**Background**

We repaint high-rise facades under contract. Painters in hung cradles are slow, costly and exposed. We want an unmanned rope-hung painting robot that sprays emulsion on the wall while a two-person crew runs it from the ground. We will build 60 a year for our own depots.

**Goals**

- Work over 90 m of height and climb it within 15 minutes.
- Paint a band at least 4.5 m wide without moving the roof rigging, sweeping at 0.35 m/s or more.
- Carry 200 L of paint, 300 kg, and deliver at least 2 L/min unthinned.
- Aim the spray at least 45 degrees to either side, for window reveals.
- Leave no marks in fresh paint, and hold station in a 5 m/s wind.
- Let the crew scrub the whole tank at the end of a day.

**Constraints**

- Our roof outriggers each offer two M20 holes 117 mm apart, and can stand up to 2.5 m apart. Our wire rope is 8.3 mm, breaking load 49.4 kN.
- Eightfold safety on every working rope. If one fails, the cradle must be caught within 0.5 m.
- Parked for transport: at most 3.8 m long, 1.5 m deep and 2.0 m high. Two people roll it over paved ground.
- Empty mass 540 kg, roof fittings and rope weights included, ropes excluded.
- Supply from the ground: three-phase 380 V, 5 kW.
- Rain, dust and overspray: IP54.
- A lost radio link or a stop command must halt all motion and release the paint pressure.
- Build cost: aim for EUR 30,000 each.

## Design

**What the brief asks of the ropes**

The heaviest moment is a full tank with the spray head at one end of its stroke. I estimate the cradle at 567 kg, so 867 kg full, or 434 kg a side. The extended boom shifts about 32 kg to one side and the trailing supply cable adds 31 kg. One rope then pulls 497 kg x 9.81 = 4.9 kN. That sizes the hoists, their lugs and the frame.

**1. Hang free and push with air**

Rollers on the wall would give a steady distance, but they would run over fresh paint. The cradle hangs free instead. A 5 m/s wind presses about 15 Pa x 3.5 m² x 1.2 = 63 N on it. On 90 m of rope that moves the full cradle 63 / 8,500 x 90 m = 0.67 m, so it needs active thrust. Two reversible 750 W fans, 2.7 m apart, give an estimated 50 N each and correct both distance and yaw. Laser sensors in the wall-side posts guide them, and an anemometer watches the wind.

**2. Climb the rope, don't wind it up**

A drum on board would need 90 m / (pi x 0.16 m) = 179 turns, which is 1.5 m of drum in one layer. Traction hoists let the rope run through, so height costs no room.

- Drive: a 1.1 kW motor through 80:1 gives 7.5 N m x 80 x 0.72 = 430 N m. The need is 4.9 kN x 0.08 m = 390 N m. At 1,400 rpm it climbs 8.8 m/min.
- Grip: the rope wraps 270 degrees in a 28 degree groove, and a sprung roller presses it in with 3 kN. At a friction of 0.12 it holds about 16 kN.
- Brake: 15 N m x 80 = 1,200 N m, three times the load.
- The sheave is 42CrMo4, because the rope wedges in its groove on every metre. The groove must also be hardened, which the model doesn't specify yet.

**3. A second rope on each side**

Swing-arm locks rated 30 kN sit on the safety ropes, 65 mm outboard of the uprights' centrelines. They are specified to trip between 2 and 3 degrees of tilt, because a lock that waits until 8 lets its end drop too far. The control halts a hoist that runs 0.3 degrees ahead. A full sweep of the boom shifts 64 kg from one rope to the other, which on 90 m tilts the cradle 1.1 degrees more, so the locks stay open at work. For the catch I assume three times the static load: 14.7 kN x 65 mm = 956 N m. A 50 x 50 x 3 tube sees about 150 MPa with the direct pull, against 235 for S235.

**4. The paint hangs in the plane of the ropes**

If the tank balanced the boom from behind, the balance would go as the paint is used. With 300 kg only 100 mm off the ropes' plane, the centre of mass moves 35 mm between full and empty. On an estimated lever of 0.57 m that is 3.5 degrees. The lock's roller stands 270 mm above the rope guides, so the rope would run 16 mm off its centre, out of a groove that reaches 12 mm either way. So the tank is centred on the ropes. Pump and cabinet stand on the side away from the wall and balance the boom on the wall side.

The tank is 980 x 620 x 364 mm in 1.9 mm stainless 304, with two baffles. A 680 x 250 hatch opens all three compartments for scrubbing. Drained, it rolls out on two tracks once the gate bar, two screws, its hoses and the level sensor's two cables are off.

**5. A telescope for a 4.5 m band**

A fixed beam would have to be longer than its 4.5 m stroke, and the parked limit is 3.8 m. Here a 3,250 mm boom slides 1,250 mm either way on a base beam, and a carriage slides as far again on the boom. The guns reach 2,500 mm each side.

A second servo could drive the carriage, but it costs a motor, a drive and another cable on the moving boom. Two 2.5 mm cords round idlers at the boom's ends double the motion instead. One 400 W servo with 10:1 gives 1.27 x 10 x 0.94 / 0.03 m = 400 N at the rack. Boom and carriage behave like 39 + 4 x 5 = 59 kg, so 1 m/s² takes 59 N and the rest covers chains and wipers.

The boom is our own extrusion in 6063-T6, 80 x 60 mm. Its fin carries the rack and its lip runs between two track rollers that keep the mesh. 

**6. Pressure without thinning**

A double-acting piston pump delivers on both strokes. Piston 22, rod 16 and stroke 24 mm give 9.1 cm³ a turn; at 280 rpm that is 2.5 L/min. At 140 bar the rod pushes 201 mm² x 14 = 2.8 kN, and on a 12 mm throw that asks 34 N m of a 48 N m drive. Two air-piloted guns stand on a post that a small servo turns 60 degrees either way.

**7. Power, cables and the stop chain**

At the motor shafts the full cradle's climb takes 8.5 kN x 0.147 m/s / 0.72 = 1.7 kW, the fans 1.5, the pump 1.5 and the boom up to 0.4. Together that is 5.1 kW, or 6.4 from the mains at 80% efficiency, so the control must hold pump and boom while the cradle climbs.

The supply cable hangs from a wire-mesh grip under the frame. Paint hose, air tube and cables reach the guns through two chains with a 100 mm bend radius. The stop button, the hand-held radio stop and the top switches act on one safety relay. It drops the contactors, sets the brakes and opens a dump valve on the paint filter.

**Making 60 a year**

- Frame: S235 channel and tube, sawn and welded, then powder coated. No tooling beyond a jig.
- Plates, cabinet, hood and tank: laser cut and folded. The open edges of door and roof are broken by hand. The tank keepers' holes lie close to the bends, so they are drilled after folding.
- Slide: sawn aluminium sections, drilled in jigs. The boom's die is spread over 195 m a year.
- Sheaves, idlers, eccentric, pinion and gun post: turned. The sheave cases are milled from plate.
- Funnel spun, filler neck and rope tail tubes bent.
- Bought: hoist drives, locks, servos, rails, fan motors, fluid section, guns, chains, compressor, switchgear and casters.

**Assembly and service**

1. Weld and coat the frame; fit the casters.
2. Build each hoist on the bench and bolt it to the upright's lugs; add rope guides, locks and top switches.
3. Bolt on the fans.
4. Mount base beam, boom and boom drive; tension the cords.
5. Roll in the tank; fit keepers, gate bar and compressor.
6. Fit the pump, its hood and the wired cabinet; lay hoses and cables.
7. On site, hang and reeve the ropes and prove both locks by tilting.

Three knobs free the pump hood and six the tank hatch.

**Check against the brief**

- Height and climb: met; 90 m takes 10.2 minutes of the 15 allowed.
- Band: met, 5.0 m for the 4.5 asked. Sweep: met, 0.40 m/s against 0.35.
- Paint: met. The tank holds 216 L to the brim, so 200 L leaves 26 mm of air. That covers the 3 degrees by which the locks trip, 430 mm x tan 3 = 23 mm at the breather. A tank 20 mm shallower would leave about 6 mm, and a tilt of 1 degree along the wall would already bring paint up to the breather.
- Delivery: 2.5 L/min by displacement; to be tested with thick paint.
- Aim: met, 60 degrees either side, 15 more than required.
- Marks and wind: nothing runs on the wall; holding distance and yaw is to be tested. Holding station along the wall is missed: the fans can't push that way, where the same wind meets at most 1.29 x 1.77 m. That is up to 41 N and shifts the full cradle by up to 0.43 m, so a thruster in that direction has to be added.
- Scrubbing: to be tested. In place the deck is too close above the hatch, so the tank rolls out 630 mm, where the whole opening is 9 mm clear of the deck's edge. There its centre of mass overhangs the last roller by an estimated 0.27 m. Drained it weighs about 55 kg, and I allow for 200 N of leaning on its front edge: 55 x 9.81 x 0.27 + 200 x 0.55 = 256 N m. The lugs on its skids, 0.13 m behind that roller, then lift the two keepers with 2.0 kN. In 4.76 mm sheet a keeper's foot sees about 140 MPa; 3 mm would see 350, against 235 for S235. A full tank would bend them, so it must be drained first.
- Roof and rope interfaces: met; the working ropes hang 1,896 mm apart. The hanger plates take M20 bolts 117 mm apart, and their middles are 2,013 mm apart, within the outriggers' 2.5 m.
- Rope safety: met. With rope and tail weight the pull is about 5.2 kN, a factor of 49.4 / 5.2 = 9.5 where 8 is the least.
- Catch within 0.5 m: to be tested. With locks that wait until 8 degrees, the tilt across the ropes would cost 0.26 m, and rope stretch adds to it: at three times the static load, roughly 14.7 kN x 90 m / (30 mm² x 100 kN/mm²) = 0.44 m, or 0.70 m in all. Ours trip by 3 degrees, which an end that stands 0.3 degrees high reaches after 0.11 m. Such locks usually trip anywhere from 3 to 8, so their maker has to confirm the narrower setting. With a static stretch of 0.15 m the load then peaks at 1 + √(1 + 2 x 0.11 / 0.15) = 2.6 times the static one, and the drop is 0.11 + 0.38 = 0.49 m. A sweep can lift an end 1.1 degrees more, but it then hangs 64 kg lighter and drops about 0.5 m. That leaves nothing to spare for the slip of the lock's jaws. The maker must therefore hold the trip close to 2 degrees, where the same sum gives about 0.45 m, and state the slip. Then it has to be drop-tested on 90 m of rope, also at the end of a sweep.
- Parked size: met, 3.31 x 1.29 x 1.77 m with the boom centred, inside 3.8 x 1.5 x 2.0 m.
- Rolling by two people: to be tested; four 150 mm braked casters.
- Mass: missed. I estimate 567 kg plus 42 kg of roof fittings and weights, 609 kg against 540. The steel frame and bought drives are the price of simple making. To shed 69 kg, frame and cabinet must be reworked in aluminium, with thicker uprights, since welded 6061-T6 yields at about 110 MPa and the catch asks 150. That costs more and means proving the catch load and the balance about the ropes again.
- Supply: to be tested; it stays within 5 kW only if the control never climbs and sprays at once.
- IP54: to be tested with water and dust. Hoist and pump motors, servos, compressor, supply connectors, stop button, beacon and several sensors are specified without a protection class, so their makers have to state it.
- Stop behaviour: provided for, also when the radio link is lost, though fans, pump and gun swivel have no brake and coast down; to be tested. To halt all motion at once, their drives must brake them before the relay cuts the torque, which the stop circuit doesn't do yet.
- Cost: not costed; the EUR 30,000 has to be checked with quotes for the bought parts and hours for the made ones. One servo for both strokes, sawn stock and laser-cut plate serve it.

One more trade-off: the cradle hangs an estimated 0.7 degrees out of plumb when empty and 0.4 when full. The rope guides and locks have to tolerate that.

The model below doesn't yet have the aluminium frame, the thruster along the wall, the hardened groove or the braked stop. The last three must be added before its release, and the locks hold it up until their maker confirms the setting and the drop test is passed. Can you accept 609 kg plus the thruster, or must it wait for the lighter frame too?

design.py (build123d, millimetres) builds the pieces and their assembly, and ends with product, the parts list, where each made piece names the folder of its shop programs. Its other words: bodies: what moves as one, the first standing still; joins: how the copies of a body hold; joints: a tree, each at 0 in the pose drawn; stops: copies that meet at the end of a range; loops: pins that close a linkage; couples: gears, screws, belts and cables; followers: pushed along until they touch; cables: drawn only; order: each copy with the way it comes from, and how far; show: about six seconds of the product at work; stands: false if it is held, hung or bolted down; mounted: what a wall, door or bench holds; slings: cloth or cord fast to two bodies; carries: the load of its use; yearly: how many are made in a year; spec: the ratings, loads, sizes and flows of such a product; drives: what moves each axis; tools: tool points with their payload. Part 1 of 6:

FILE: design.py
"""Facade painting robot: a rope-hung cradle with two climbing hoists, two thrust fans, an airless pump and a telescopic spray boom."""
import math
from functools import cache

from build123d import *

# X runs along the wall, Y toward it. Heights count from under the casters, which hang CLEAR above the ground.
# Screws in the tapped holes of hoists, fans, pump and slide are set with medium threadlocker
CLEAR = 800
SIDES = (-1, 1)
UP, DOWN, RIGHT, LEFT, BACK, FRONT = (0, 0, 1), (0, 0, -1), (1, 0, 0), (-1, 0, 0), (0, 1, 0), (0, -1, 0)

# Sheet gauges and stock sections
THIN, SHEET, MEDIUM, STRONG, PLATE, STOUT, THICK, HEAVY, SLAB = 1.52, 1.9, 3.04, 4.76, 6.35, 7.94, 9.53, 12.7, 19.05
CHANNEL = {"type": "channel", "w": 50, "h": 37, "wall": 4.5}
TUBE_50 = {"type": "box", "w": 50, "h": 50, "wall": 3, "r": 5}
TUBE_40 = {"type": "box", "w": 40, "h": 40, "wall": 2.5, "r": 4}
TUBE_30 = {"type": "box", "w": 30, "h": 30, "wall": 2, "r": 3}
TIE_TUBE = {"type": "box", "w": 50, "h": 30, "wall": 2, "r": 3}
SKID_TUBE = {"type": "box", "w": 40, "h": 80, "wall": 2, "r": 4}
GUARD_FLAT = {"type": "rect", "w": 30, "h": 8}
GATE_BAR = {"type": "rect", "w": 30, "h": 30}

# Threads: pitch and clearance hole
PITCH = {3: 0.5, 4: 0.7, 5: 0.8, 6: 1, 8: 1.25, 10: 1.5, 12: 1.75, 16: 2, 20: 1.5, 22: 1.5, 25: 1.5}
CLEARANCE = {3: 3.4, 4: 4.5, 5: 5.5, 6: 6.6, 8: 9, 10: 11, 12: 13.5, 16: 17.5, 20: 20.5, 22: 22.5}
SPACER_BORE = 10.5  # close on an M10 shank
EDGE_BREAK = 0.3  # dressed by hand on the open cut edges of pieces too large to tumble
KEYWAY_D10 = {5: 5.06, 8: 8.08}  # DIN 6885 slip fit in the hub, by the key's width
SLOT_PLAY = 0.5  # of the second dowel of a pair, either way along its slot

# Frame
HALF_LENGTH, HALF_DEPTH = 1025, 500
DECK, SILL = 905, 345  # tops of the upper and the lower rails
INNER = HALF_DEPTH - CHANNEL["h"]  # backs of posts and long rails
POST_X = HALF_LENGTH - CHANNEL["w"] / 2
END_X = HALF_LENGTH - TUBE_40["w"] / 2
UNDER_DECK = DECK - CHANNEL["w"]
END_POST_Y = 230
UPRIGHT_TOP, TIE_Z = 1335, 1317
BRACE_Z, BRACE_ANGLE = 1295, 43
REAR_BRACE_ANGLE = 50  # the right brace runs toward the wall, past the cabinet
GUARD_X, GUARD_Y, GUARD_Z = 525, 482, 605
BEARER_X = (-600, -280, 130, 860)  # under pump and cabinet
BEARER_HOLES = (-420, -190)
CASTER_HEIGHT, CASTER_WHEEL, CASTER_TRAIL = 190, 150, 42
CASTER_Y = HALF_DEPTH - CHANNEL["h"] / 2
CASTER_HOLES = [(38 * i, 30 * j) for i in SIDES for j in SIDES]
FOOT_TOP = CASTER_HEIGHT + THICK

# Ropes, head plates and safety locks
ROPE, WORK_ROPE_X, SAFETY_ROPE_X = 8.3, 948, 1065
HEAD_Z = 1358
HEAD_OUTLINE = [(-135, 27), (-135, -18), (-28, -125), (35, -125), (75, -68), (138, -50), (138, 27)]
HEAD_HALF = TUBE_50["w"] / 2
LOCK_BOLTS = (-85, -14)  # negative is outward from the upright's middle
GUIDE_BOLTS = (POST_X - WORK_ROPE_X - 22, POST_X - WORK_ROPE_X + 22, 122)
SHIM = 0.5  # chosen on assembly to fill the gap between the head plates, which follows the tube's rolled width
GUIDE_BORE, GUIDE_WIDTH = 14, 2 * (HEAD_HALF - SHIM)
LOCK_X, LOCK_HALF = POST_X - SAFETY_ROPE_X, 28
ARM_PIVOT, ARM_ROLLER = (22, 168), (80.5, 270)
SWITCH_X, SWITCH_PIVOT_Y = -27, 324
# The lever has 70 of travel: it stops the inverter after 19 (15 degrees) and opens the safety relay after 42 (30 degrees); the hoist stands within 25.
LEVER_LENGTH, LEVER_ANGLE = 100, 50
BRACKET_HOLES = [(SWITCH_X, 145), (SWITCH_X, 175)]
SWITCH_HOLES = [(SWITCH_X - 10, 250), (SWITCH_X + 10, 295)]
HANG_Z, STRIKER_Z = 2745, 2719
SOCKET_LENGTH, WEIGHT_HEIGHT, WEIGHT_CLEAR = 130, 155, 150
LIFT_RANGE = (-1000, 99000)  # the strikers press the top switches over the last 49

# Hoists: x along the wall, y up, z away from the wall
SHEAVE_PITCH, SHEAVE_OUTSIDE, SHEAVE_ROOT, SHEAVE_RIM, SHEAVE_BORE = 160, 162, 146, 18, 35
SHEAVE_HUB, GROOVE_ANGLE = (-30, 27), 28
HOIST_X, HOIST_Z = WORK_ROPE_X - SHEAVE_PITCH / 2, 715
HOIST_FACE = -(HEAD_HALF + THICK)
HOIST_BACK = HOIST_FACE - HEAVY
CASE_SIZE, CASE_CORNER, CASE_FRONT = 208, 14, 52
CASE_ROOM, CASE_ROOM_CORNER, CASE_FLOOR = 184, 30, 28
HOIST_BEARING = (30, 62, 16)  # 6206
HOIST_JOURNAL = HOIST_BEARING[0] + 0.014  # m5
CASE_WINDOW, HOIST_PILOT = 54, 70
CASE_HOLES = [(92 * i, 92 * j) for i in SIDES for j in SIDES]
CASE_DOWEL, CASE_DOWELS, DOWEL_REACH = 6, [(97 * s, 76 * s) for s in SIDES], 10  # they centre the outer bearing on the gearbox's pilot
CASE_DOWEL_ANGLE = math.degrees(math.atan2(*CASE_DOWELS[1][::-1]))  # the second stands in a slot of the case that points at the first
PLATE_SEAT, CASE_SEAT, CASE_SLOT = CASE_DOWEL - 0.02, CASE_DOWEL + 0.02, CASE_DOWEL + 0.04
GEARBOX_HOLES = [(58 * i, 45 * j) for i in SIDES for j in SIDES]
MOUNT_X, MOUNT_Y, MOUNT_WASHER = (64, 90), 126, 3
LUG_LENGTH = 105
# The rope reeves itself: a ring 1 over its crown leads the tip from the inlet round to the pressure roller, and the tail tube's mouth waits on the tangent beyond.
RING_XY, RING_BORE, RING_SIZE, RING_LEAD = 68.8, SHEAVE_PITCH + ROPE + 2, CASE_ROOM - 1, 60
MID_SHAFT, WORM_Z, MOTOR_Y = (46.8, -62.4), -130, -120
SPUR_RATIO, WORM_RATIO = 5, 16
# After 270 degrees of wrap, two stacks of disc springs press the rope into the groove with 3 kN. At a friction of 0.12 it holds 16 kN; the full cradle pulls 4.9.
# The rope stands 3.15 proud of the rim. Worn 10 % thin it sinks 2.1, is still pressed with 1.5 kN, and holds 8 kN.
PRESSURE_ROLLER = (10, 30, 15)  # NATR10
PRESSURE_Y, PRESSURE_GAP = (SHEAVE_PITCH + ROPE + PRESSURE_ROLLER[1]) / 2, 34
PRESSURE_POSTS, POST_LENGTH, STACK_HEIGHT = (-33, 33), 40, 14.5
YOKE_Y = CASE_SIZE / 2 + POST_LENGTH - STACK_HEIGHT - HEAVY
# A case-hardened tube then leads the slack tail past the loaded rope and out below.
TAIL_TUBE, TAIL_RADIUS, TAIL_SWEEP, TAIL_SKEW, TAIL_STRAIGHT = {"d": 15, "wall": 2}, 48, 90, 20, 108
TAIL_LIFT, TAIL_MOUTH = 2, 14
TAIL_Z = CASE_FLOOR - MEDIUM - TAIL_TUBE["d"] / 2
TAIL_PLATE_AT, TAIL_HOLES = (68, -5), [(-9, -22), (-9, 22)]

# Fans: z along the axis, away from the wall; x toward the frame
FAN_X, FAN_Y, FAN_Z = 1354, -380, 570
DRUM_RADIUS, DRUM_DEPTH = 300, 200
BAND_WIDTH, BAND_SCREW_Z = 20, 93
BAND_RADIUS, BAND_EDGE = DRUM_RADIUS + 0.2, DRUM_DEPTH / 2 + 6
BAND_SCREWS, SPOKE_ANGLES = (45, 135, 225, 315), range(0, 360, 30)
SPOKE, SPOKE_START, WIRE = 4, 22, 2.5
SPIRAL_START, SPIRAL_STEP, SPIRAL_HALVES = 40, 5, 52  # slots of 7.5, 32 from the blades; ISO 13857 asks 20 behind them
SPIDER_Z, FAN_PILOT, SPIDER_ARMS = 5, 70, (-14, 14, 120, 240)  # two arms meet the bracket's flanges
FAN_MOTOR_HOLES = [(30 * i, 30 * j) for i in SIDES for j in SIDES]
HUB_Z, IMPELLER_Z, HUB_BORE = 18, 48, 14
HUB_HOLES = [(23 * math.cos(math.radians(a)), 23 * math.sin(math.radians(a))) for a in (0, 120, 240)]
BLADE_TIP, BLADE_PITCH = 285, 28
FAN_CABLE_ANGLE, FAN_CABLE_Z = 25, -30
FAN_BOLTS = [(45 * i, 42 * j) for i in SIDES for j in SIDES]
FAN_BRACKET = (140, 150)

TANK_LENGTH, TANK_DEPTH, TANK_HEIGHT, TANK_Y, TANK_BEND = 980, 620, 362, 0, 2
TANK_Z = SILL + PLATE + SKID_TUBE["h"]
TANK_FRONT, TANK_TOP = TANK_Y - TANK_DEPTH / 2, TANK_Z + TANK_HEIGHT + SHEET
SKID_X, SKID_LENGTH = 320, 880
TRACK_X, TRACK_WIDTH, TRACK_ROLLERS, TRACK_PITCH = 390, 240, 11, 78
TRACK_HOLES = [(138 * i, 380 * j) for i in SIDES for j in SIDES]
# A lug on each skid runs under a keeper, which guides the tank, holds it down and stops it 630 out, clear of the deck; it is drained first
KEEPER_X, KEEPER_LENGTH, KEEPER_HEIGHT, KEEPER_WEB, KEEPER_LIP, KEEPER_STOP = TRACK_X + TRACK_HOLES[0][0], 800, 37, 16, 40, (290, 29)
SKID_LUG, SKID_LUG_Y, SKID_LUG_Z = (30, 40), 370, SILL + 28
FUNNEL_HEIGHT, FUNNEL_FOOT, FUNNEL_MOUTH, FUNNEL_BEND, FUNNEL_LIP = 155, 55, 127, 6, 0.65
FUNNEL_Y, FUNNEL_Z = TANK_FRONT - FUNNEL_MOUTH - 1, TANK_TOP - FUNNEL_HEIGHT - FUNNEL_LIP  # its ring laps the tank's top
NECK_TUBE, NECK_DROP, NECK_RADIUS = {"d": 38, "wall": 1.5}, 15, 76  # from the funnel into the tank
NECK_Z, NECK_RUN = FUNNEL_Z + THIN - NECK_DROP - NECK_RADIUS, TANK_FRONT + 2 * SHEET - FUNNEL_Y - NECK_RADIUS
FOAM, FOAM_SQUEEZED = 3, 2  # seals of lid and hatch
HATCH, HATCH_RIM, HATCH_KNOBS = (680, 250), 35, [(290 * i, 148 * j) for i in (-1, 0, 1) for j in SIDES]  # opens all three compartments for scrubbing
LID_DIAMETER, LID_EAR, LID_HANDLE = 276, 152, 60
HANDLE_X, HANDLE_Z = 400, 685
DRAIN_AT, LEVEL_AT, BREATHER_AT, RETURN_AT = (60, -260), (430, 0), (-430, 60), (-50, -260)
BAFFLE_X, BAFFLE_HEIGHT = 160, 300
DIP_TOP, DIP_LENGTH = 825, 375
SOCKET_HEIGHT = 16

# Compressor in the right bay
SHELF_Y, SHELF_WIDTH = -165, 210
SHELF_X = (TRACK_X + TRACK_WIDTH / 2 + CHANNEL["h"], HALF_LENGTH - TUBE_40["w"])
COMPRESSOR_X = 825
COMPRESSOR_HOLES = [(70 * i, 80 * j) for i in SIDES for j in SIDES]
SUPPLY_AT, PLUG_REACH, PLUG_RADIUS = (700, -170), 300, 33  # the supply cable's plug lies on the ground

# The cradle hangs free of the wall. A range finder in each rear post gives distance and yaw, which the two reversible fans hold; a third looks down for ledges and the ground
WALL_SENSOR_Z, FLOOR_SENSOR_AT = 760, (600, SHELF_Y)

# Pump under the hood. The rod has half the piston's area, so both strokes deliver; each takes 2.8 kN at 140 bar and 4.6 at 227.
PUMP_X, PUMP_Y, PUMP_Z = -430, -270, 1360
PUMP_FOOT = [(-630, -436), (-85, -436), (-85, -370), (-250, -370), (-250, -170), (-630, -170)]
PUMP_FLOOR = DECK + PLATE
PUMP_PILOT, PUMP_SHAFT, PUMP_RATIO = 80, 25, 5
PUMP_HOLES = [(36 * i, 36 * j) for i in SIDES for j in SIDES]
CYLINDER_HOLES = [(33 * i, y) for i in SIDES for y in (-215, -295)]
THROW, LINK_LENGTH, PLUNGER, PLUNGER_ROD, CROSSHEAD = 12, 115, 22, 16, 40
WRIST_SEAT, WRIST_PIN, WRIST_LENGTH = 14, 11.975, 36  # H7 and f7, as the wrapped bush asks
WRIST_BUSH = (12.03, WRIST_SEAT + 0.04, 15)  # its bore as fitted, its outside as sold
DOWEL, DOWEL_HOLES = 12, [(33 * i, -255) for i in SIDES]  # they take the plunger's force; the second stands in a level slot of the fluid section
DOWEL_SEAT, CYLINDER_SEAT, DOWEL_LENGTH = DOWEL - 0.04, DOWEL + 0.03, 24
CRANK_BEARING = (60, 95, 18)  # 6012 C3; the two fits take 0.02 of its 0.023 to 0.043 of clearance
CRANK_JOURNAL, CRANK_SEAT = CRANK_BEARING[0] + 0.01, CRANK_BEARING[1] - 0.02  # k5 and M7
CRANK_Z = 25  # plane of the link, from the stand
PLUNGER_X, WRIST_Z = PUMP_X - CRANK_Z, THROW - LINK_LENGTH
# The fluid section's heights, from the crank's axis at top dead centre
GUIDE_Z, CYLINDER_TOP, UPPER_PACKING, LOWER_PACKING, PISTON_Z = (-165, -110), -190, (-220, -204), (-278, -262), (-282, -232)
VALVE_TOP = PISTON_Z[0] - 2 * THROW - 4  # the piston stays 4 off the foot valve
CYLINDER_FOOT, SUCTION_Z, OUTLET_X, OUTLET_TOP, OUTLET_Z = VALVE_TOP - 12, -385, -45, -208, -228
INLET_BALL, OUTLET_BALL, INLET_APEX, OUTLET_APEX = 12.7, 7.94, -340, -271  # each lies in a 90 degree seat and lifts 3.5 to a stop pin
BALL_LIFT = 3.5
FILTER_X, FILTER_Y = -165, -405  # in the hood's notch, where a hand reaches bowl and prime valve
FILTER_HOLES = [(0, -58), (0, 78)]

# Hood
HOOD_X, HOOD_WIDTH, HOOD_DEPTH, HOOD_HEIGHT = -665, 655, 400, 568
NOTCH_WIDTH, NOTCH_HEIGHT = 215, 247
FRONT_GRIPS, SIDE_GRIP = [(322, 311), (544, 495)], (220, 430)
GRIP_PLATE, GRIP_WINDOW = (175, 70), (136, 40)
GRIP_HOLES = [(78 * i, 28 * j) for i in (-1, 0, 1) for j in SIDES]
HOOD_ANGLE, HOOD_SCREW = {"type": "angle", "w": 60, "h": 30, "wall": 5}, 47
FOOT_SCREW_Z = 18
HOOD_FEET = [(BEARER_X[0], HOOD_DEPTH - HALF_DEPTH), (BEARER_X[1], HOOD_DEPTH - HALF_DEPTH), (BEARER_X[1], THIN - HALF_DEPTH)]  # the third knob is reached through the notch; the hood then slides 55 to the left, clear of the eave, and lifts off

# Cabinet
CABINET_LEFT, CABINET_RIGHT, CABINET_FRONT, CABINET_BACK, CABINET_HEIGHT = 22, 1010, -480, -130, 585
CABINET_X, CABINET_Z = (CABINET_LEFT + CABINET_RIGHT) / 2, DECK + CABINET_HEIGHT / 2
CABINET_WIDTH, CABINET_DEPTH = CABINET_RIGHT - CABINET_LEFT, CABINET_BACK - CABINET_FRONT
OPENING_X, OPENING_HEIGHT = (60, 985), 535
DOOR_LEFT, DOOR_WIDTH, DOOR_HEIGHT, DOOR_DEPTH = 40, 965, 565, 16.5
SEAL_HEIGHT = 5  # the door's edge sinks 1.5 into it
DOOR_X = DOOR_LEFT + DOOR_WIDTH / 2
HINGE_X, HINGE_Y, HINGE_SPAN, HINGE_HALF = 34, -487, 380, 28
LATCH_X, LATCH_SPAN = 965, 355
PANEL_X, PANEL_WIDTH, PANEL_HEIGHT, PANEL_DEPTH = 527, 390, 154, 22
BUTTONS = [(-155 + 50 * k, 35 * j) for j in (1, -1) for k in range(6)]
LAMP_PLACES, STOP_BUTTON = (4, 5, 7, 8), (152, 0)
ROOF_Y, ROOF_FLAT, ROOF_EAVE, ROOF_SLOPE = -320, (1050, 370), 44, 40
ROOF_Z = DECK + CABINET_HEIGHT + CHANNEL["h"]
ROOF_HOLES = [(265 * i, 120 * j) for i in SIDES for j in SIDES]
MAST_Y, ANEMOMETER_X, BEACON_X = -410, 115, 980
VENT_AT, INLET_AT = (-330, 1030), (-425, 1290)
VENT_HOLES = [(52.5 * i, 52.5 * j) for i in SIDES for j in SIDES]  # 120 mm fan
INLET_HOLES = [(30 * i, 30 * j) for i in SIDES for j in SIDES]  # IEC 60309 inlet, 16 A
GLAND_Z, GLAND_PITCH, GLAND_GROUPS, SIDE_GLANDS_Y = 950, 40, (130, 480, 620, 770, 900), -360
OUTLET_AT, OUTLET_HOLES = (-304, 1410), [(107 * i, 57 * j) for i in SIDES for j in SIDES]
RESISTOR_X, RESISTOR_Z, RESISTOR_HALF, RESISTOR_LUG = (880, 950), 1230, 155, 165  # outside, on the back
EARTH_AT, DOOR_EARTH_AT, FRAME_EARTH_AT = (975, -240), (200, 1000), (BEARER_X[3], 40)
STUD_FOOT, EARTH_STUD, SEAL_WASHER = 1, 16, 2
# On the backplate
BACKPLATE_Y, BACKPLATE_Z, BACKPLATE_SIZE = -150, 1235, (890, 450)
BOSS_LENGTH = CABINET_BACK - THIN - BACKPLATE_Y - STRONG
BACKPLATE_HOLES = [(432 * i, 212 * j) for i in SIDES for j in SIDES]
DRIVE_Z, DRIVE_HALF, DRIVE_LUG = 1120, 90, 96
INVERTER_X = {"pump": 142, "left hoist": 245, "left fan": 348, "right fan": 660, "right hoist": 765}
SERVO_DRIVE_X = {"boom": 460, "swivel": 520}
DIN_X, DIN_Z, DIN_LENGTH, DIN_HOLES = 685, 1370, 500, (-235, 235)
DIN_GEAR = {"receiver": 485, "supply": 545, "relay": 600, "terminals": 665, "compressor breaker": 712, "second contactor": 745, "first contactor": 805, "breaker": 880, "control breaker": 926}
BOARD_X, BOARD_Z, BOARD_SIZE, BOARD_THICKNESS, BOARD_LIFT = 250, 1365, (160, 100), 1.6, 10
BOARD_HOLES = [(74 * i, 44 * j) for i in (-1, 0, 1) for j in SIDES]
PLUG_X, PLUG_Y = [-55 + 22 * k for k in range(6)], 34  # the control board's two rows of keyed plugs

# Slide: the base beam carries the boom, the boom the carriage; each travels TRAVEL either way
TRAVEL, OVERRUN = 1250, 10  # the boom meets its buffers OVERRUN past the stroke; the carriage has as much again before its stops
BASE_Y, BASE_TOP, BASE_HALF, SUPPORT_HALF = 450, 1100, 1355, 1385
BASE_SECTION = {"type": "channel", "w": 70, "h": 50, "wall": 8}
BASE_REAR = BASE_Y + BASE_SECTION["w"] / 2
SUPPORT_TOP = DECK + CHANNEL["h"]
STAND_BAR, STAND_X = {"type": "rect", "w": 40, "h": 40}, [s * x for s in SIDES for x in (170, 555, 930, 1335)]
STAND_LENGTH = BASE_TOP - BASE_SECTION["wall"] - SUPPORT_TOP
CAP_BAR, CAP_Z, CAP_SCREW_Z, CAP_SCREWS, BUFFER_Z = {"type": "rect", "w": 70, "h": 40}, (1020, 1128), 1075, (-10, 10), 1116
RAIL_HEIGHT, BLOCK_HEIGHT, BLOCK_LENGTH, BLOCK_X = 17.5, 30, 78, 45  # 20 mm profile rail with flanged blocks
RAIL_HALF = TRAVEL + OVERRUN + BLOCK_X + BLOCK_LENGTH / 2
RAIL_HOLES = range(-1200, 1201, 240)  # every fourth of the rail's holes
BLOCK_HOLES = [(20 * i, 26.5 * j) for i in SIDES for j in SIDES]
SADDLE_BAR, SADDLE_LENGTH, SADDLE_SCREW = {"type": "rect", "w": 66, "h": 55}, 290, 125
BOOM_Y, BOOM_HALF, BOOM_WIDTH, BOOM_HEIGHT, BOOM_WEB, BOOM_FLANGE = 472, 1625, 80, 60, 5, 8
BOOM_Z = BASE_TOP + BLOCK_HEIGHT + SADDLE_BAR["h"]
BOOM_FIN, FIN_DEPTH, BOOM_LIP = (12, 20), 14, 10  # the extrusion's fin for the rack, which ends 2 above the pinion's tips, and its lip for the track rollers
MODULE, PINION_TEETH, PINION_WIDTH, PINION_BORE, BACKLASH = 2, 30, 18, 14, 0.15
RACK_SIZE, RACK_HALF, RACK_HOLES = 20, 1300, range(-1200, 1201, 400)
RACK_BORE, RACK_COUNTERBORE = 6.6, 11  # wide on the M5 screws, for the scatter of the holes over the rack's length
PINION_Z = BOOM_Z - RACK_SIZE + MODULE - MODULE * PINION_TEETH / 2
DRIVE_BAR, DRIVE_SPACERS, DRIVE_SCREWS = {"type": "rect", "w": 30, "h": 40}, (-70, 60), (1061, 1081)
DRIVE_Y = BASE_REAR + DRIVE_BAR["h"] + STOUT  # the reducer's flange
BOOM_PILOT, BOOM_RATIO = 40, 10
BEVEL_Z, SERVO_DROP = -62, 45  # the motor hangs down from a right-angle reducer, 55 behind the tip guards
# Beside the pinion two rollers take the boom's lip between them, so the mesh keeps its depth over the whole stroke; their eccentrics set the backlash
TRACK_ROLLER, ROLLER_X, ROLLER_SEAT = 19, -45, 11  # KRE19
ROLLER_SPOTS = [(ROLLER_X, BOOM_Z + BOOM_FLANGE / 2 + s * ((BOOM_FLANGE + TRACK_ROLLER) / 2 + 0.04) - PINION_Z) for s in SIDES]
REDUCER_HOLES = [(18.4 * i, 18.4 * j) for i in SIDES for j in SIDES]  # 60 mm reducer, M5 on a circle of 52
ANCHOR_BAR, ANCHOR_X, ANCHOR_SCREWS, CARRIAGE_ANCHOR_X = {"type": "rect", "w": 20, "h": 40}, 105, (1105, 1145), 72
CORD, CORD_Y = 2.5, DRIVE_Y + ANCHOR_BAR["w"] / 2
IDLER_X, IDLER_Z, IDLER_PITCH, IDLER_BEARING = 1570, BOOM_Z + BOOM_HEIGHT / 2, 64, (10, 30, 9)  # 6200
PLUG_BAR, PLUG_LENGTH = {"type": "rect", "w": 69, "h": 43}, 90
STOP_BAR, STOP_LENGTH = {"type": "rect", "w": 30, "h": 22}, 30
END_SWITCH_X, END_SWITCH_Z = 1285, (1065, 1085)
JUNCTION_X, JUNCTION_HOLES = -1128, (-160, 160)
DUCT_SECTION, DUCT_Z, DUCT_HALF = {"type": "box", "w": 30, "h": 50, "wall": 2, "r": 2.5}, 990, 945
DUCT_SCREWS = (-930, -170, 170, 930)
STRIP_BAR, STRIP_Z = {"type": "rect", "w": 15, "h": 5}, 1034  # ties the stands together
CARRIAGE_Z = BOOM_Z + BOOM_HEIGHT + BLOCK_HEIGHT
CARRIAGE_TOP, GUN_X, GUN_Y = CARRIAGE_Z + THICK, 2 * TRAVEL, 548
SWIVEL_HOLES = [(29 * i, 29 * j) for i in SIDES for j in SIDES]
SWIVEL_HEIGHT, GUN_POST, GUN_Z = 56, 16, (1380, 1450)
POST_HOLES = [(14 * i, 14 * j) for i in SIDES for j in SIDES]
SENSOR_X, SENSOR_HOLES = 76, [(0, -25), (0, 25)]
# Cable chains
CHAIN_RADIUS, CHAIN_HEIGHT, CHAIN_WIDTH, CHAIN_PITCH, CHAIN_TAB, CHAIN_FOOT = 100, 44, 60, 70, 30, 1.5
CHAIN_REACH = CHAIN_RADIUS + CHAIN_HEIGHT / 2 + CHAIN_FOOT
TRAY_SECTION, TRAY_X, TRAY_Y = {"type": "channel", "w": 76, "h": 25, "wall": 5}, (-1345, -100), 375
LOWER_BEND, LOWER_RUNS = (-280, TRAY_Y, DECK + TRAY_SECTION["wall"] + CHAIN_REACH), (90, 1290)
SHELF_SECTION, CHAIN_SHELF_X, CHAIN_SHELF_Z = {"type": "angle", "w": 80, "h": 30, "wall": 4}, (-20, BOOM_HALF), BOOM_Z + 1
CHAIN_SHELF_HOLES = range(100, 1600, 350)
UPPER_BEND, UPPER_RUNS = (2803, 388, CHAIN_SHELF_Z + SHELF_SECTION["wall"] + CHAIN_REACH), (1523, 243)
TOW_SECTION, TOW_LENGTH, TOW_SCREW_Z = {"type": "angle", "w": 90, "h": 60, "wall": 5}, 50, 1205
TOW_X = LOWER_BEND[0] + LOWER_RUNS[1] + CHAIN_TAB / 2
CHAIN_HOLES = (-18, 18)


def at(x=0, y=0, z=0, to=UP, along=None):
    """A place whose Z points `to` and whose X points `along`."""
    return Location(Plane((x, y, z), x_dir=along or (BACK if abs(to[0]) > 0.99 else RIGHT), z_dir=to))


def on(points, z=0, to=UP):
    """Places for a pattern of holes or screws on the plane at z."""
    return [at(x, y, z, to) for x, y in points]


def radial(radius, angle, z):
    """A place on a cylinder about Z, pointing outward."""
    return Rot(0, 0, angle) * at(radius, 0, z, RIGHT)


# ---------------------------------------------------------------- features, used inside BuildPart
CUT = Mode.SUBTRACT


def block(xs, ys, zs, mode=Mode.ADD, corner=0):
    with BuildSketch(Plane.XY.offset(zs[0])) as face:
        with Locations((sum(xs) / 2, sum(ys) / 2)):
            if corner:
                RectangleRounded(xs[1] - xs[0], ys[1] - ys[0], corner)
            else:
                Rectangle(xs[1] - xs[0], ys[1] - ys[0])
    extrude(face.sketch, amount=zs[1] - zs[0], dir=UP, mode=mode)


def rod(diameter, start, end, mode=Mode.ADD):
    way = Vector(end) - Vector(start)
    add(Solid.make_cylinder(diameter / 2, way.length, Plane(start, z_dir=way)), mode=mode)


def disc(diameter, z0, z1, mode=Mode.ADD, x=0, y=0):
    rod(diameter, (x, y, z0), (x, y, z1), mode)


def turned(profile, places=(Location(),), mode=Mode.ADD):
    """Revolves a closed (radius, z) profile about the Z of each place."""
    solid = Solid.revolve(Face(Wire.make_polygon([(r, 0, z) for r, z in profile])), 360, Axis.Z)
    add([place * solid for place in places], mode=mode)


def holes(diameter, places, depth):
    turned([(0, 0), (diameter / 2, 0), (diameter / 2, -depth), (0, -depth)], places, CUT)


def dowel_slot(width, place, depth):
    """Along the X of the place."""
    with BuildSketch(Plane(place)) as face:
        SlotCenterToCenter(2 * SLOT_PLAY, width)
    extrude(face.sketch, amount=depth, dir=-place.z_axis.direction, mode=CUT)


def blind_taps(size, places, depth):
    """Tapped to depth, drilled three pitches further."""
    core, end = (size - PITCH[size]) / 2, depth + 3 * PITCH[size]
    turned([(0, 0), (size / 2, 0), (size / 2, -depth), (core, -depth), (core, -end), (0, -end - 0.6 * core)], places, CUT)


def countersunk(size, places, depth):
    """For ISO 10642 heads."""
    mouth, bore = 1.12 * size + 0.05, CLEARANCE[size] / 2
    turned([(0, 0), (mouth, 0), (bore, bore - mouth), (bore, -depth), (0, -depth)], places, CUT)


def hexagon(flats, z0, z1, mode=Mode.ADD):
    with BuildSketch(Plane.XY.offset(z0)) as face:
        RegularPolygon(flats / 2, 6, major_radius=False)
    extrude(face.sketch, amount=z1 - z0, dir=UP, mode=mode)


def outline(points, thickness, corner=0, plane=Plane.XY, mode=Mode.ADD):
    with BuildSketch(plane) as face:
        add(Face(Wire.make_polygon(points)))
        if corner:
            fillet(face.vertices(), corner)
    extrude(face.sketch, amount=thickness, dir=plane.z_dir, mode=mode)


def blank(width, height, thickness, corner=3):
    block((-width / 2, width / 2), (-height / 2, height / 2), (0, thickness), corner=corner)


def dumbbell(a, radius_a, b, radius_b, z0, z1):
    """Two round ends and the web between their tangents."""
    span = math.dist(a, b)
    heading, opening = math.atan2(b[1] - a[1], b[0] - a[0]), math.acos((radius_a - radius_b) / span)
    touch = lambda c, r, s: (c[0] + r * math.cos(heading + s * opening), c[1] + r * math.sin(heading + s * opening))
    with BuildSketch(Plane.XY.offset(z0)) as face:
        Polygon(touch(a, radius_a, -1), touch(b, radius_b, -1), touch(b, radius_b, 1), touch(a, radius_a, 1), align=None)
        for centre, radius in ((a, radius_a), (b, radius_b)):
            with Locations(centre):
                Circle(radius)
    extrude(face.sketch, amount=z1 - z0, dir=UP)


def stock(section, length):
    """A sawn length along X about the origin; the section's w lies along Y and its h along Z."""
    kind, w, h, wall = section["type"], section.get("w"), section.get("h"), section.get("wall")
    with BuildSketch(Plane.YZ.offset(-length / 2)) as face:
        if kind == "box":
            RectangleRounded(w, h, section["r"])
            RectangleRounded(w - 2 * wall, h - 2 * wall, section["r"] - wall, mode=CUT)
        elif kind == "rect":
            Rectangle(w, h)
        elif kind == "channel":
            Rectangle(w, h, align=(Align.CENTER, Align.MIN))
            with Locations((0, wall)):
                Rectangle(w - 2 * wall, h, align=(Align.CENTER, Align.MIN), mode=CUT)
        elif kind == "angle":
            Polygon((0, 0), (w, 0), (w, wall), (wall, wall), (wall, h), (0, h), align=None)
        elif kind == "polygon":
            Polygon(*section["outline"], align=None)
            for hole in section["holes"]:
                Polygon(*hole, align=None, mode=CUT)
        else:
            Circle(section["d"] / 2)
            if wall:
                Circle(section["d"] / 2 - wall, mode=CUT)
    extrude(face.sketch, amount=length, dir=RIGHT)


def bent_section(points, thickness, radius, plane):
    """Sheet on the left of the line through points, with an inside radius at every corner."""
    line = [Vector(p) for p in points]
    ways = [(b - a).normalized() for a, b in zip(line, line[1:])]
    lefts = [Vector(-w.Y, w.X) for w in [ways[0], *ways, ways[-1]]]
    other = [p + (a + b) * (thickness / (1 + a.dot(b))) for p, a, b in zip(line, lefts, lefts[1:])]
    with BuildSketch(plane) as face:
        Polygon(*[(p.X, p.Y) for p in line + other[::-1]], align=None)
        for k in range(1, len(line) - 1):
            outside, inside = (line[k], other[k]) if ways[k - 1].cross(ways[k]).Z > 0 else (other[k], line[k])
            fillet(face.vertices().sort_by_distance(inside)[0], radius)
            fillet(face.vertices().sort_by_distance(outside)[0], radius + thickness)
    return face.sketch


def folded(points, thickness, radius, plane, length):
    extrude(bent_section(points, thickness, radius, plane), amount=length, dir=plane.z_dir)


def flange(edge, width, thickness, radius, angle, shape):
    """Bends a flange off the place `edge` (X along the bend, Y outward, sheet from Z 0 up); shape is its outline past the bend."""
    axis = Axis((0, 0, thickness + radius if angle > 0 else -radius), RIGHT if angle > 0 else LEFT)
    root = Face(Wire.make_polygon([(-width / 2, 0, 0), (width / 2, 0, 0), (width / 2, 0, thickness), (-width / 2, 0, thickness)]))
    leaf = Solid.extrude(Face(Wire.make_polygon([(-width / 2, 0), (width / 2, 0), *shape])), (0, 0, thickness))
    add([edge * Solid.revolve(root, abs(angle), axis), edge * leaf.rotate(axis, abs(angle))])


def pan(width, height, thickness, radius, angle, length, flare=0):
    """A flat from Z 0 up with four flanges bent down, a round relief at each corner."""
    relief = 1.5 * thickness
    block((-width / 2, width / 2), (-height / 2, height / 2), (0, thickness))
    holes(2 * relief, on([(i * width / 2, j * height / 2) for i in SIDES for j in SIDES], thickness), thickness)
    for turn, (side, out) in zip((0, 90, 180, 270), ((width, height), (height, width)) * 2):
        half = side / 2 - relief
        flange(Rot(0, 0, turn) * Pos(0, out / 2), 2 * half, thickness, radius, -angle, [(half + flare, length), (-half - flare, length)])


def break_edges(edges):
    """Bench work after cutting; a piece that is not `dressed` yet is the one that laser and brake give."""
    chamfer(edges, EDGE_BREAK)


def break_ends(piece):
    """Of a sawn length along X."""
    break_edges(piece.faces().filter_by(Axis.X).edges())


def break_outline(piece):
    """On both faces of a flat blank."""
    break_edges(piece.faces().filter_by(Axis.Z).edges())


def rim_of(part, thickness):
    """The long edges of the ends and sides of a pan's flanges."""
    ends = [face for face in part.faces().filter_by(GeomType.PLANE) if len(face.edges()) == 4 and abs(min(edge.length for edge in face.edges()) - thickness) < 0.01]
    return [edge for face in ends for edge in face.edges().sort_by(SortBy.LENGTH)[-2:]]


def outline_of(part, thickness):
    """The edges along the whole cut outline of a folded sheet, on both its faces."""
    cut_faces = [face for face in part.faces().filter_by(GeomType.PLANE) if any(abs(edge.length - thickness) < 0.01 for edge in face.edges())]
    return [edge for face in cut_faces for edge in face.edges() if abs(edge.length - thickness) > 0.01]


def keyway(width, reach, z0, z1):
    """DIN 6885 keyway in a hub, toward +X."""
    block((0, reach), (-width / 2, width / 2), (z0, z1), CUT)


def finned(diameter, z0, z1, fins=24, height=7):
    """A motor's ribbed frame."""
    with BuildSketch(Plane.XY.offset(z0)) as face:
        Circle(diameter / 2)
        with PolarLocations(diameter / 2, fins):
            Rectangle(2 * height, 3)
    extrude(face.sketch, amount=z1 - z0, dir=UP)


# ---------------------------------------------------------------- frame
def make_length(section, length, open_ends=False):
    with BuildPart() as piece:
        stock(section, length)
        if open_ends:
            break_ends(piece)
    return piece.part


def make_post():
    with BuildPart() as piece:
        stock(CHANNEL, UNDER_DECK - FOOT_TOP)
        holes(4, on([(WALL_SENSOR_Z + y - (UNDER_DECK + FOOT_TOP) / 2, 0) for _, y in SENSOR_HOLES], 0, DOWN), CHANNEL["wall"])
    return piece.part


def make_top_rail():
    return make_length(CHANNEL, 2 * HALF_LENGTH, open_ends=True)


def make_bottom_rail():
    with BuildPart() as piece:
        stock(CHANNEL, 2 * (HALF_LENGTH - CHANNEL["w"]))
        holes(CLEARANCE[8], [at(s * SKID_X, CHANNEL["w"] / 2, GUARD_Y - INNER, BACK) for s in SIDES], CHANNEL["wall"])
    return piece.part


def make_end_sill():
    return make_length(TUBE_40, 2 * INNER)


def make_end_rail():
    return make_length(TUBE_40, INNER - HEAD_HALF)


def make_upright():
    return make_length(TUBE_50, UPRIGHT_TOP - SILL, open_ends=True)


def make_end_post():
    return make_length(TUBE_40, DECK - TUBE_40["h"] - SILL)


def make_fan_rail():
    return make_length(TUBE_40, INNER - END_POST_Y - TUBE_40["w"] / 2)


def make_tie_bar():
    with BuildPart() as piece:
        stock(TIE_TUBE, 2 * (POST_X - HEAD_HALF))
        holes(24, on([(s * WORK_ROPE_X, 0) for s in SIDES], TIE_TUBE["h"] / 2), TIE_TUBE["h"])
    return piece.part


def brace_length(angle):
    return (BRACE_Z - DECK) / math.sin(math.radians(angle))


def make_brace(angle=BRACE_ANGLE):
    with BuildPart() as piece:
        stock(TUBE_30, brace_length(angle) + 4 * TUBE_30["w"])
        for end, mitre in ((-1, angle), (1, angle - 90)):
            way = Vector(1, -math.tan(math.radians(mitre)), 0) * -end
            split(bisect_by=Plane((end * brace_length(angle) / 2, 0, 0), z_dir=way))
    return piece.part


def make_rear_brace():
    return make_brace(REAR_BRACE_ANGLE)


def make_head_plate():
    with BuildPart() as piece:
        outline(HEAD_OUTLINE, PLATE, corner=12)
        holes(CLEARANCE[12], on([(x, 0) for x in LOCK_BOLTS], PLATE), PLATE)
        holes(CLEARANCE[10], on([(x, 0) for x in GUIDE_BOLTS], PLATE), PLATE)
    return piece.part


def make_foot_plate():
    with BuildPart() as piece:
        blank(108, 92, THICK, corner=8)
        holes(8, on(CASTER_HOLES, THICK), THICK)
    return piece.part


def make_guard_post():
    with BuildPart() as piece:
        stock(TUBE_30, UNDER_DECK - SILL)
        for diameter, z in ((14, TUBE_30["h"] / 2), (CLEARANCE[8], TUBE_30["wall"] - TUBE_30["h"] / 2)):  # the gate screw's head passes the outer wall
            holes(diameter, [at(GUARD_Z - (UNDER_DECK + SILL) / 2, 0, z)], TUBE_30["wall"])
    return piece.part


GUARD_SPAN = 2 * GUARD_X - TUBE_30["w"]


def make_rear_guard():
    return make_length(TUBE_30, GUARD_SPAN)


def make_side_guard():
    return make_length(GUARD_FLAT, 2 * GUARD_Y - TUBE_30["w"])


def make_gate_bar():
    """Unscrews so that the tank rolls out."""
    with BuildPart() as piece:
        stock(GATE_BAR, GUARD_SPAN)
        blind_taps(8, [at(s * GUARD_SPAN / 2, to=(s, 0, 0)) for s in SIDES], 18)
    return piece.part


def make_track_bearer():
    with BuildPart() as piece:
        stock(CHANNEL, 2 * INNER)
        holes(CLEARANCE[6], [at(y, CHANNEL["w"] / 2, x - TRACK_WIDTH / 2, BACK) for x, y in TRACK_HOLES if x > 0], CHANNEL["wall"])
    return piece.part


HOOD_SCREWS = [(x, y + HOOD_SCREW) for x, y in HOOD_FEET]


def make_deck_bearer():
    with BuildPart() as piece:
        stock(CHANNEL, 2 * INNER)
        for size, spots in ((CLEARANCE[8], BEARER_HOLES), (6, [y for _, y in HOOD_SCREWS[1:]]), (4, [TRAY_Y])):
            holes(size, on([(y, 0) for y in spots], 0, DOWN), CHANNEL["wall"])
    return piece.part


def make_slide_support():
    with BuildPart() as piece:
        stock(CHANNEL, 2 * SUPPORT_HALF)
        break_ends(piece)
        holes(CLEARANCE[10], on([(x, 0) for x in STAND_X], 0, DOWN), CHANNEL["wall"])
        holes(4, on([(JUNCTION_X + x, 0) for x in JUNCTION_HOLES], 0, DOWN), CHANNEL["wall"])
    return piece.part


def make_fan_plate():
    with BuildPart() as piece:
        blank(*FAN_BRACKET, PLATE, corner=8)
        holes(CLEARANCE[8], on(FAN_BOLTS, PLATE), PLATE)
    return piece.part


LUG_X = HALF_LENGTH - 5 - LUG_LENGTH / 2


def make_hoist_lug():
    with BuildPart() as piece:
        blank(LUG_LENGTH, 40, THICK, corner=5)
        holes(CLEARANCE[12], on([(HOIST_X + x - LUG_X, 0) for x in MOUNT_X], THICK), THICK)
    return piece.part


def make_compressor_shelf(dressed=True):
    middle = sum(SHELF_X) / 2
    with BuildPart() as piece:
        blank(SHELF_X[1] - SHELF_X[0], SHELF_WIDTH, STRONG)
        if dressed:
            break_outline(piece)
        holes(CLEARANCE[6], on([(COMPRESSOR_X + x - middle, y) for x, y in COMPRESSOR_HOLES], STRONG), STRONG)
        holes(4, on([(FLOOR_SENSOR_AT[0] + x - middle, y) for x, y in SENSOR_HOLES], STRONG), STRONG)
        holes(25, on([(SUPPLY_AT[0] - middle, SUPPLY_AT[1] - SHELF_Y)], STRONG), STRONG)
    return piece.part


def make_caster_plate():
    with BuildPart() as piece:
        block((-50, 50), (-42.5, 42.5), (-5, 0), corner=8)
        turned([(0, -5), (37, -5), (37, -12), (10, -12), (10, -24.1), (14, -24.1), (14, -27), (0, -27)])
        holes(CLEARANCE[8], on(CASTER_HOLES), 5)
    return piece.part


AXLE_Z = CASTER_WHEEL / 2 - CASTER_HEIGHT


def make_caster_fork():
    with BuildPart() as piece:
        turned([(10.05, -12.05), (36, -12.05), (39, -16), (39, -24), (10.05, -24)])
        for x in (-31, 26):
            outline([(22, -20), (-60, -20), (-CASTER_TRAIL - 17, AXLE_Z - 16), (-CASTER_TRAIL + 12, AXLE_Z - 16), (22, -60)], 5, 5, Plane.YZ.offset(x))
        rod(12, (-30, -CASTER_TRAIL, AXLE_Z), (30, -CASTER_TRAIL, AXLE_Z))
        for s in SIDES:
            rod(19, (s * 31, -CASTER_TRAIL, AXLE_Z), (s * 37, -CASTER_TRAIL, AXLE_Z))
        outline([(-30, -20), (-80, -20), (-128, -46), (-126, -50), (-79, -24), (-30, -24)], 54, plane=Plane.YZ.offset(-27))  # brake pedal
    return piece.part


def make_caster_wheel():
    rim = CASTER_WHEEL / 2
    half = [(6.05, 25.9), (15, 25.9), (17, 12), (rim - 18, 12), (rim - 15, 22), (rim - 5, 22), (rim, 14)]
    with BuildPart() as piece:
        turned(half + [(r, -z) for r, z in half[::-1]])
    return piece.part


def make_cable_clip():
    with BuildPart() as piece:
        inside = CHANNEL["w"] / 2 - CHANNEL["wall"]
        folded([(-inside, -8), (-inside, 0), (inside, 0), (inside, -8)][::-1], 1.2, 0.5, Plane.YZ.offset(-4), 8)
    return piece.part


# ---------------------------------------------------------------- ropes and safety locks
def make_hanger_plate():
    half = (SAFETY_ROPE_X - WORK_ROPE_X) / 2
    with BuildPart() as piece:
        block((-half - 32, half + 32), (-26, 102), (0, HEAVY), corner=18)
        holes(CLEARANCE[16], on([(-half, 0), (half, 0)], HEAVY), HEAVY)
        holes(21, on([(-half, 70), (half, 70)], HEAVY), HEAVY)  # the outrigger's M20 bolts, one over each rope
    return piece.part


def make_rope_socket():
    with BuildPart() as piece:
        dumbbell((0, 0), 21, (0, -55), 18, -15, 15)
        turned([(0, 0), (9, 0), (9, 32), (13, 70), (0, 70)], [at(0, -SOCKET_LENGTH, 0, BACK)])
        block((-30, 30), (-32, 30), (-6.6, 6.6), CUT)
        disc(16.3, -15, 15, CUT)
    return piece.part


STRIKER_SCREW = radial(19, 270, 30)


def make_striker():
    with BuildPart() as piece:
        seat = HANG_Z - STRIKER_Z
        turned([(5, 0), (95, 0), (95, 4), (19, 4), (19, 45), (9.05, 45), (9.05, seat), (5, seat)])
        holes(8, [STRIKER_SCREW], 12)
    return piece.part


def make_rope_weight():
    with BuildPart() as piece:
        turned([(0, 0), (47, 0), (52, 5), (52, 115), (40, 130), (14, 130), (14, WEIGHT_HEIGHT), (0, WEIGHT_HEIGHT)])
    return piece.part


def make_rope_guide():
    """Two face each other, so their V-grooves hold the rope both ways."""
    bore, side = GUIDE_BORE / 2, GUIDE_WIDTH / 2 - 0.4
    half = [(bore, side - 0.5), (bore + 0.5, side), (20.5, side), (21, side - 0.5), (21, 5.5), (17.5, 2)]
    with BuildPart() as piece:
        turned(half + [(r, -z) for r, z in half[::-1]])
    return piece.part


def make_lock_case():
    with BuildPart() as piece:
        outline([(-48, 30), (55, 30), (55, 150), (38, 195), (-48, 195)], 2 * LOCK_HALF, 10, Plane.XY.offset(-LOCK_HALF))
        for x in LOCK_BOLTS:
            dumbbell((x - LOCK_X, 0), 14, (min(x - LOCK_X, 41), 40), 13, -GUIDE_WIDTH / 2, GUIDE_WIDTH / 2)
            disc(12.5, -LOCK_HALF, LOCK_HALF, CUT, x - LOCK_X)
        rod(22, (0, 195, 0), (0, 212, 0))  # rope scraper
        for s in SIDES:
            block((-30, 38), (55, 125), sorted((s * LOCK_HALF, s * (LOCK_HALF + 1))), corner=3)
            turned([(0, 0), (4, 0), (3, 2), (0, 2)], [at(x, y, s * LOCK_HALF, (0, 0, s)) for x in (-39, 46) for y in (42, 122)])
        rod(11, (0, 0, 0), (0, 212, 0), CUT)
        disc(14.1, -LOCK_HALF, LOCK_HALF, CUT, *ARM_PIVOT)
        holes(6, on(BRACKET_HOLES, LOCK_HALF), 12)
    return piece.part


def make_lock_arm():
    with BuildPart() as piece:
        for z in (LOCK_HALF + 0.1, -LOCK_HALF - 4.1):
            dumbbell(ARM_PIVOT, 22, ARM_ROLLER, 29, z, z + 4)
        for centre in (ARM_PIVOT, ARM_ROLLER):
            disc(14, -LOCK_HALF - 8, LOCK_HALF + 8, Mode.ADD, *centre)
        turned([(0, -22), (39, -22), (39, -12), (32, -5), (32, 5), (39, 12), (39, 22), (0, 22)], [at(*ARM_ROLLER)])
    return piece.part


def make_switch_bracket():
    with BuildPart() as piece:
        block((SWITCH_X - 20, SWITCH_X + 20), (132, 308), (0, MEDIUM), corner=4)
        holes(CLEARANCE[6], on(BRACKET_HOLES, MEDIUM), MEDIUM)
        holes(CLEARANCE[5], on(SWITCH_HOLES, MEDIUM), MEDIUM)
    return piece.part


def make_limit_switch():
    with BuildPart() as piece:
        block((SWITCH_X - 20, SWITCH_X + 20), (228, 310), (-14, LOCK_HALF), corner=4)
        block((SWITCH_X - 14, SWITCH_X + 14), (310, 340), (-4, LOCK_HALF), corner=5)
        rod(18, (SWITCH_X - 32, 240, 10), (SWITCH_X - 20, 240, 10))
        holes(5, on(SWITCH_HOLES, LOCK_HALF), 12)
        holes(7.1, on([(SWITCH_X, SWITCH_PIVOT_Y)], LOCK_HALF), 20)
    return piece.part


def make_switch_lever():
    pivot = (SWITCH_X, SWITCH_PIVOT_Y)
    tip = (SWITCH_X + LEVER_LENGTH * math.cos(math.radians(LEVER_ANGLE)), SWITCH_PIVOT_Y + LEVER_LENGTH * math.sin(math.radians(LEVER_ANGLE)))
    with BuildPart() as piece:
        dumbbell(pivot, 8, tip, 4, LOCK_HALF + 0.1, LOCK_HALF + 4)
        disc(7, LOCK_HALF - 19, LOCK_HALF + 4, Mode.ADD, *pivot)
        disc(18, LOCK_HALF - 8, LOCK_HALF + 1, Mode.ADD, *tip)
    return piece.part


# ---------------------------------------------------------------- hoists
RING_HOLES = [(RING_XY * i, RING_XY * j) for i in SIDES for j in SIDES]
MOUNT_HOLES = [(x * i, MOUNT_Y * j) for i in SIDES for j in SIDES for x in MOUNT_X]

def make_hoist_plate():
    """Drilled alike on both sides, for the left and the right hoist."""
    with BuildPart() as piece:
        blank(CASE_SIZE, 2 * MOUNT_Y + 40, HEAVY, corner=CASE_CORNER)
        for diameter, spots in ((HOIST_PILOT, [(0, 0)]), (CLEARANCE[10], GEARBOX_HOLES), (CLEARANCE[6], CASE_HOLES), (PLATE_SEAT, CASE_DOWELS), (10, RING_HOLES), (12, MOUNT_HOLES)):
            holes(diameter, on(spots, HEAVY), HEAVY)
    return piece.part


def make_sheave_case():
    outer, room, seat = CASE_SIZE / 2, CASE_ROOM / 2, HOIST_BEARING[1] / 2
    with BuildPart() as piece:
        block((-outer, outer), (-outer, outer), (HOIST_FACE, CASE_FRONT), corner=CASE_CORNER)
        block((-room, room), (-room, room), (HOIST_FACE, CASE_FLOOR), CUT, CASE_ROOM_CORNER)
        disc(2 * seat, CASE_FLOOR, SHEAVE_HUB[1] + HOIST_BEARING[2], CUT)
        disc(CASE_WINDOW, CASE_FLOOR, CASE_FRONT, CUT)
        blind_taps(6, on(CASE_HOLES, HOIST_FACE, DOWN), 15)
        holes(CASE_SEAT, on(CASE_DOWELS[:1], HOIST_FACE, DOWN), DOWEL_REACH + 2)
        dowel_slot(CASE_SLOT, at(*CASE_DOWELS[1], HOIST_FACE, DOWN) * Rot(0, 0, -CASE_DOWEL_ANGLE), DOWEL_REACH + 1)
        block((-PRESSURE_GAP / 2, PRESSURE_GAP / 2), (room - 1, outer), (HOIST_FACE, CASE_FLOOR), CUT)
        holes(8, [at(x, outer, 0, BACK) for x in PRESSURE_POSTS], outer - room)
        for s in SIDES:
            blind_taps(6, on([(s * (TAIL_PLATE_AT[0] + x), TAIL_PLATE_AT[1] + y) for x, y in TAIL_HOLES], CASE_FLOOR, DOWN), 11)
            holes(11, [at(s * SHEAVE_PITCH / 2, outer, 0, BACK), at(s * SHEAVE_PITCH / 2, -outer, TAIL_Z, FRONT)], 32)
    return piece.part


SHEAVE_KEY = (10, 20.8)  # DIN 6885: width, and the hub keyway's reach from the axis


def make_traction_sheave():
    """The rope wedges in the groove and stands proud of the rim for the pressure roller."""
    bore, hub, rim, root, side = SHEAVE_BORE / 2, 28, SHEAVE_OUTSIDE / 2, SHEAVE_ROOT / 2, SHEAVE_RIM / 2
    back, front = SHEAVE_HUB
    lean = math.radians(GROOVE_ANGLE / 2)
    flank = lambda r: ROPE / 2 / math.cos(lean) + (r - SHEAVE_PITCH / 2) * math.tan(lean)
    with BuildPart() as piece:
        turned([(bore + 0.5, back), (hub - 1, back), (hub, back + 1), (hub, -side - 3), (hub + 3, -side), (rim - 0.5, -side), (rim, 0.5 - side), (rim, -flank(rim)), (root, -flank(root)),
                (root, flank(root)), (rim, flank(rim)), (rim, side - 0.5), (rim - 0.5, side), (hub + 3, side), (hub, side + 3), (hub, front - 3), (hub - 3, front), (bore + 0.5, front), (bore, front - 0.5), (bore, back + 0.5)])
        keyway(*SHEAVE_KEY, back, front)
    return piece.part


def make_bush(bore, outside, length):
    inner, outer = bore / 2, outside / 2
    with BuildPart() as piece:
        turned([(inner, 0), (outer - 0.4, 0), (outer, 0.4), (outer, length - 0.4), (outer - 0.4, length), (inner, length)])
    return piece.part


def make_roller_spacer():
    return make_bush(SPACER_BORE, 15, -HOIST_FACE - HEAVY / 2)


def make_guide_ring():
    """The rope comes down at +X; the left hoist takes the ring turned over."""
    half, inside = RING_SIZE / 2, RING_BORE / 2
    with BuildPart() as piece:
        blank(RING_SIZE, RING_SIZE, HEAVY, corner=CASE_ROOM_CORNER)
        disc(RING_BORE, 0, HEAVY, CUT)
        outline([(-PRESSURE_GAP / 2, 0), (inside, 0), (inside, RING_LEAD - 20), (half - 3, RING_LEAD), (half, RING_LEAD), (half, half), (-PRESSURE_GAP / 2, half)], HEAVY, mode=CUT)
        block((PRESSURE_POSTS[0] - 12, 0), (half - 1.5, half), (0, HEAVY), CUT)  # clears the shoulder screw
        holes(SPACER_BORE, on(RING_HOLES[:3], HEAVY), HEAVY)
    return piece.part


def make_guide_sleeve():
    return make_bush(SPACER_BORE, GUIDE_BORE - 0.2, GUIDE_WIDTH)


def make_pressure_yoke():
    with BuildPart() as piece:
        blank(88, 32, HEAVY, corner=5)
        holes(SPACER_BORE, on([(x, 0) for x in PRESSURE_POSTS], HEAVY), HEAVY)
    return piece.part


def make_pressure_cheek():
    with BuildPart() as piece:
        block((-13, 13), (0, YOKE_Y - PRESSURE_Y), (0, PLATE))
        disc(26, 0, PLATE)
        holes(SPACER_BORE, [at(z=PLATE)], PLATE)
    return piece.part


def make_shoulder_screw():
    """ISO 7379; the origin lies on the shoulder."""
    with BuildPart() as piece:
        turned([(0, -13), (4, -13), (4, 0), (4.99, 0), (4.99, POST_LENGTH), (8, POST_LENGTH), (8, POST_LENGTH + 7), (0, POST_LENGTH + 7)])
        hexagon(5, POST_LENGTH + 3, POST_LENGTH + 7, CUT)
    return piece.part


TAIL_INLET = Pos(-TAIL_RADIUS, 0) * Rot(0, 0, TAIL_SWEEP) * at(TAIL_RADIUS, 0, 0, BACK)
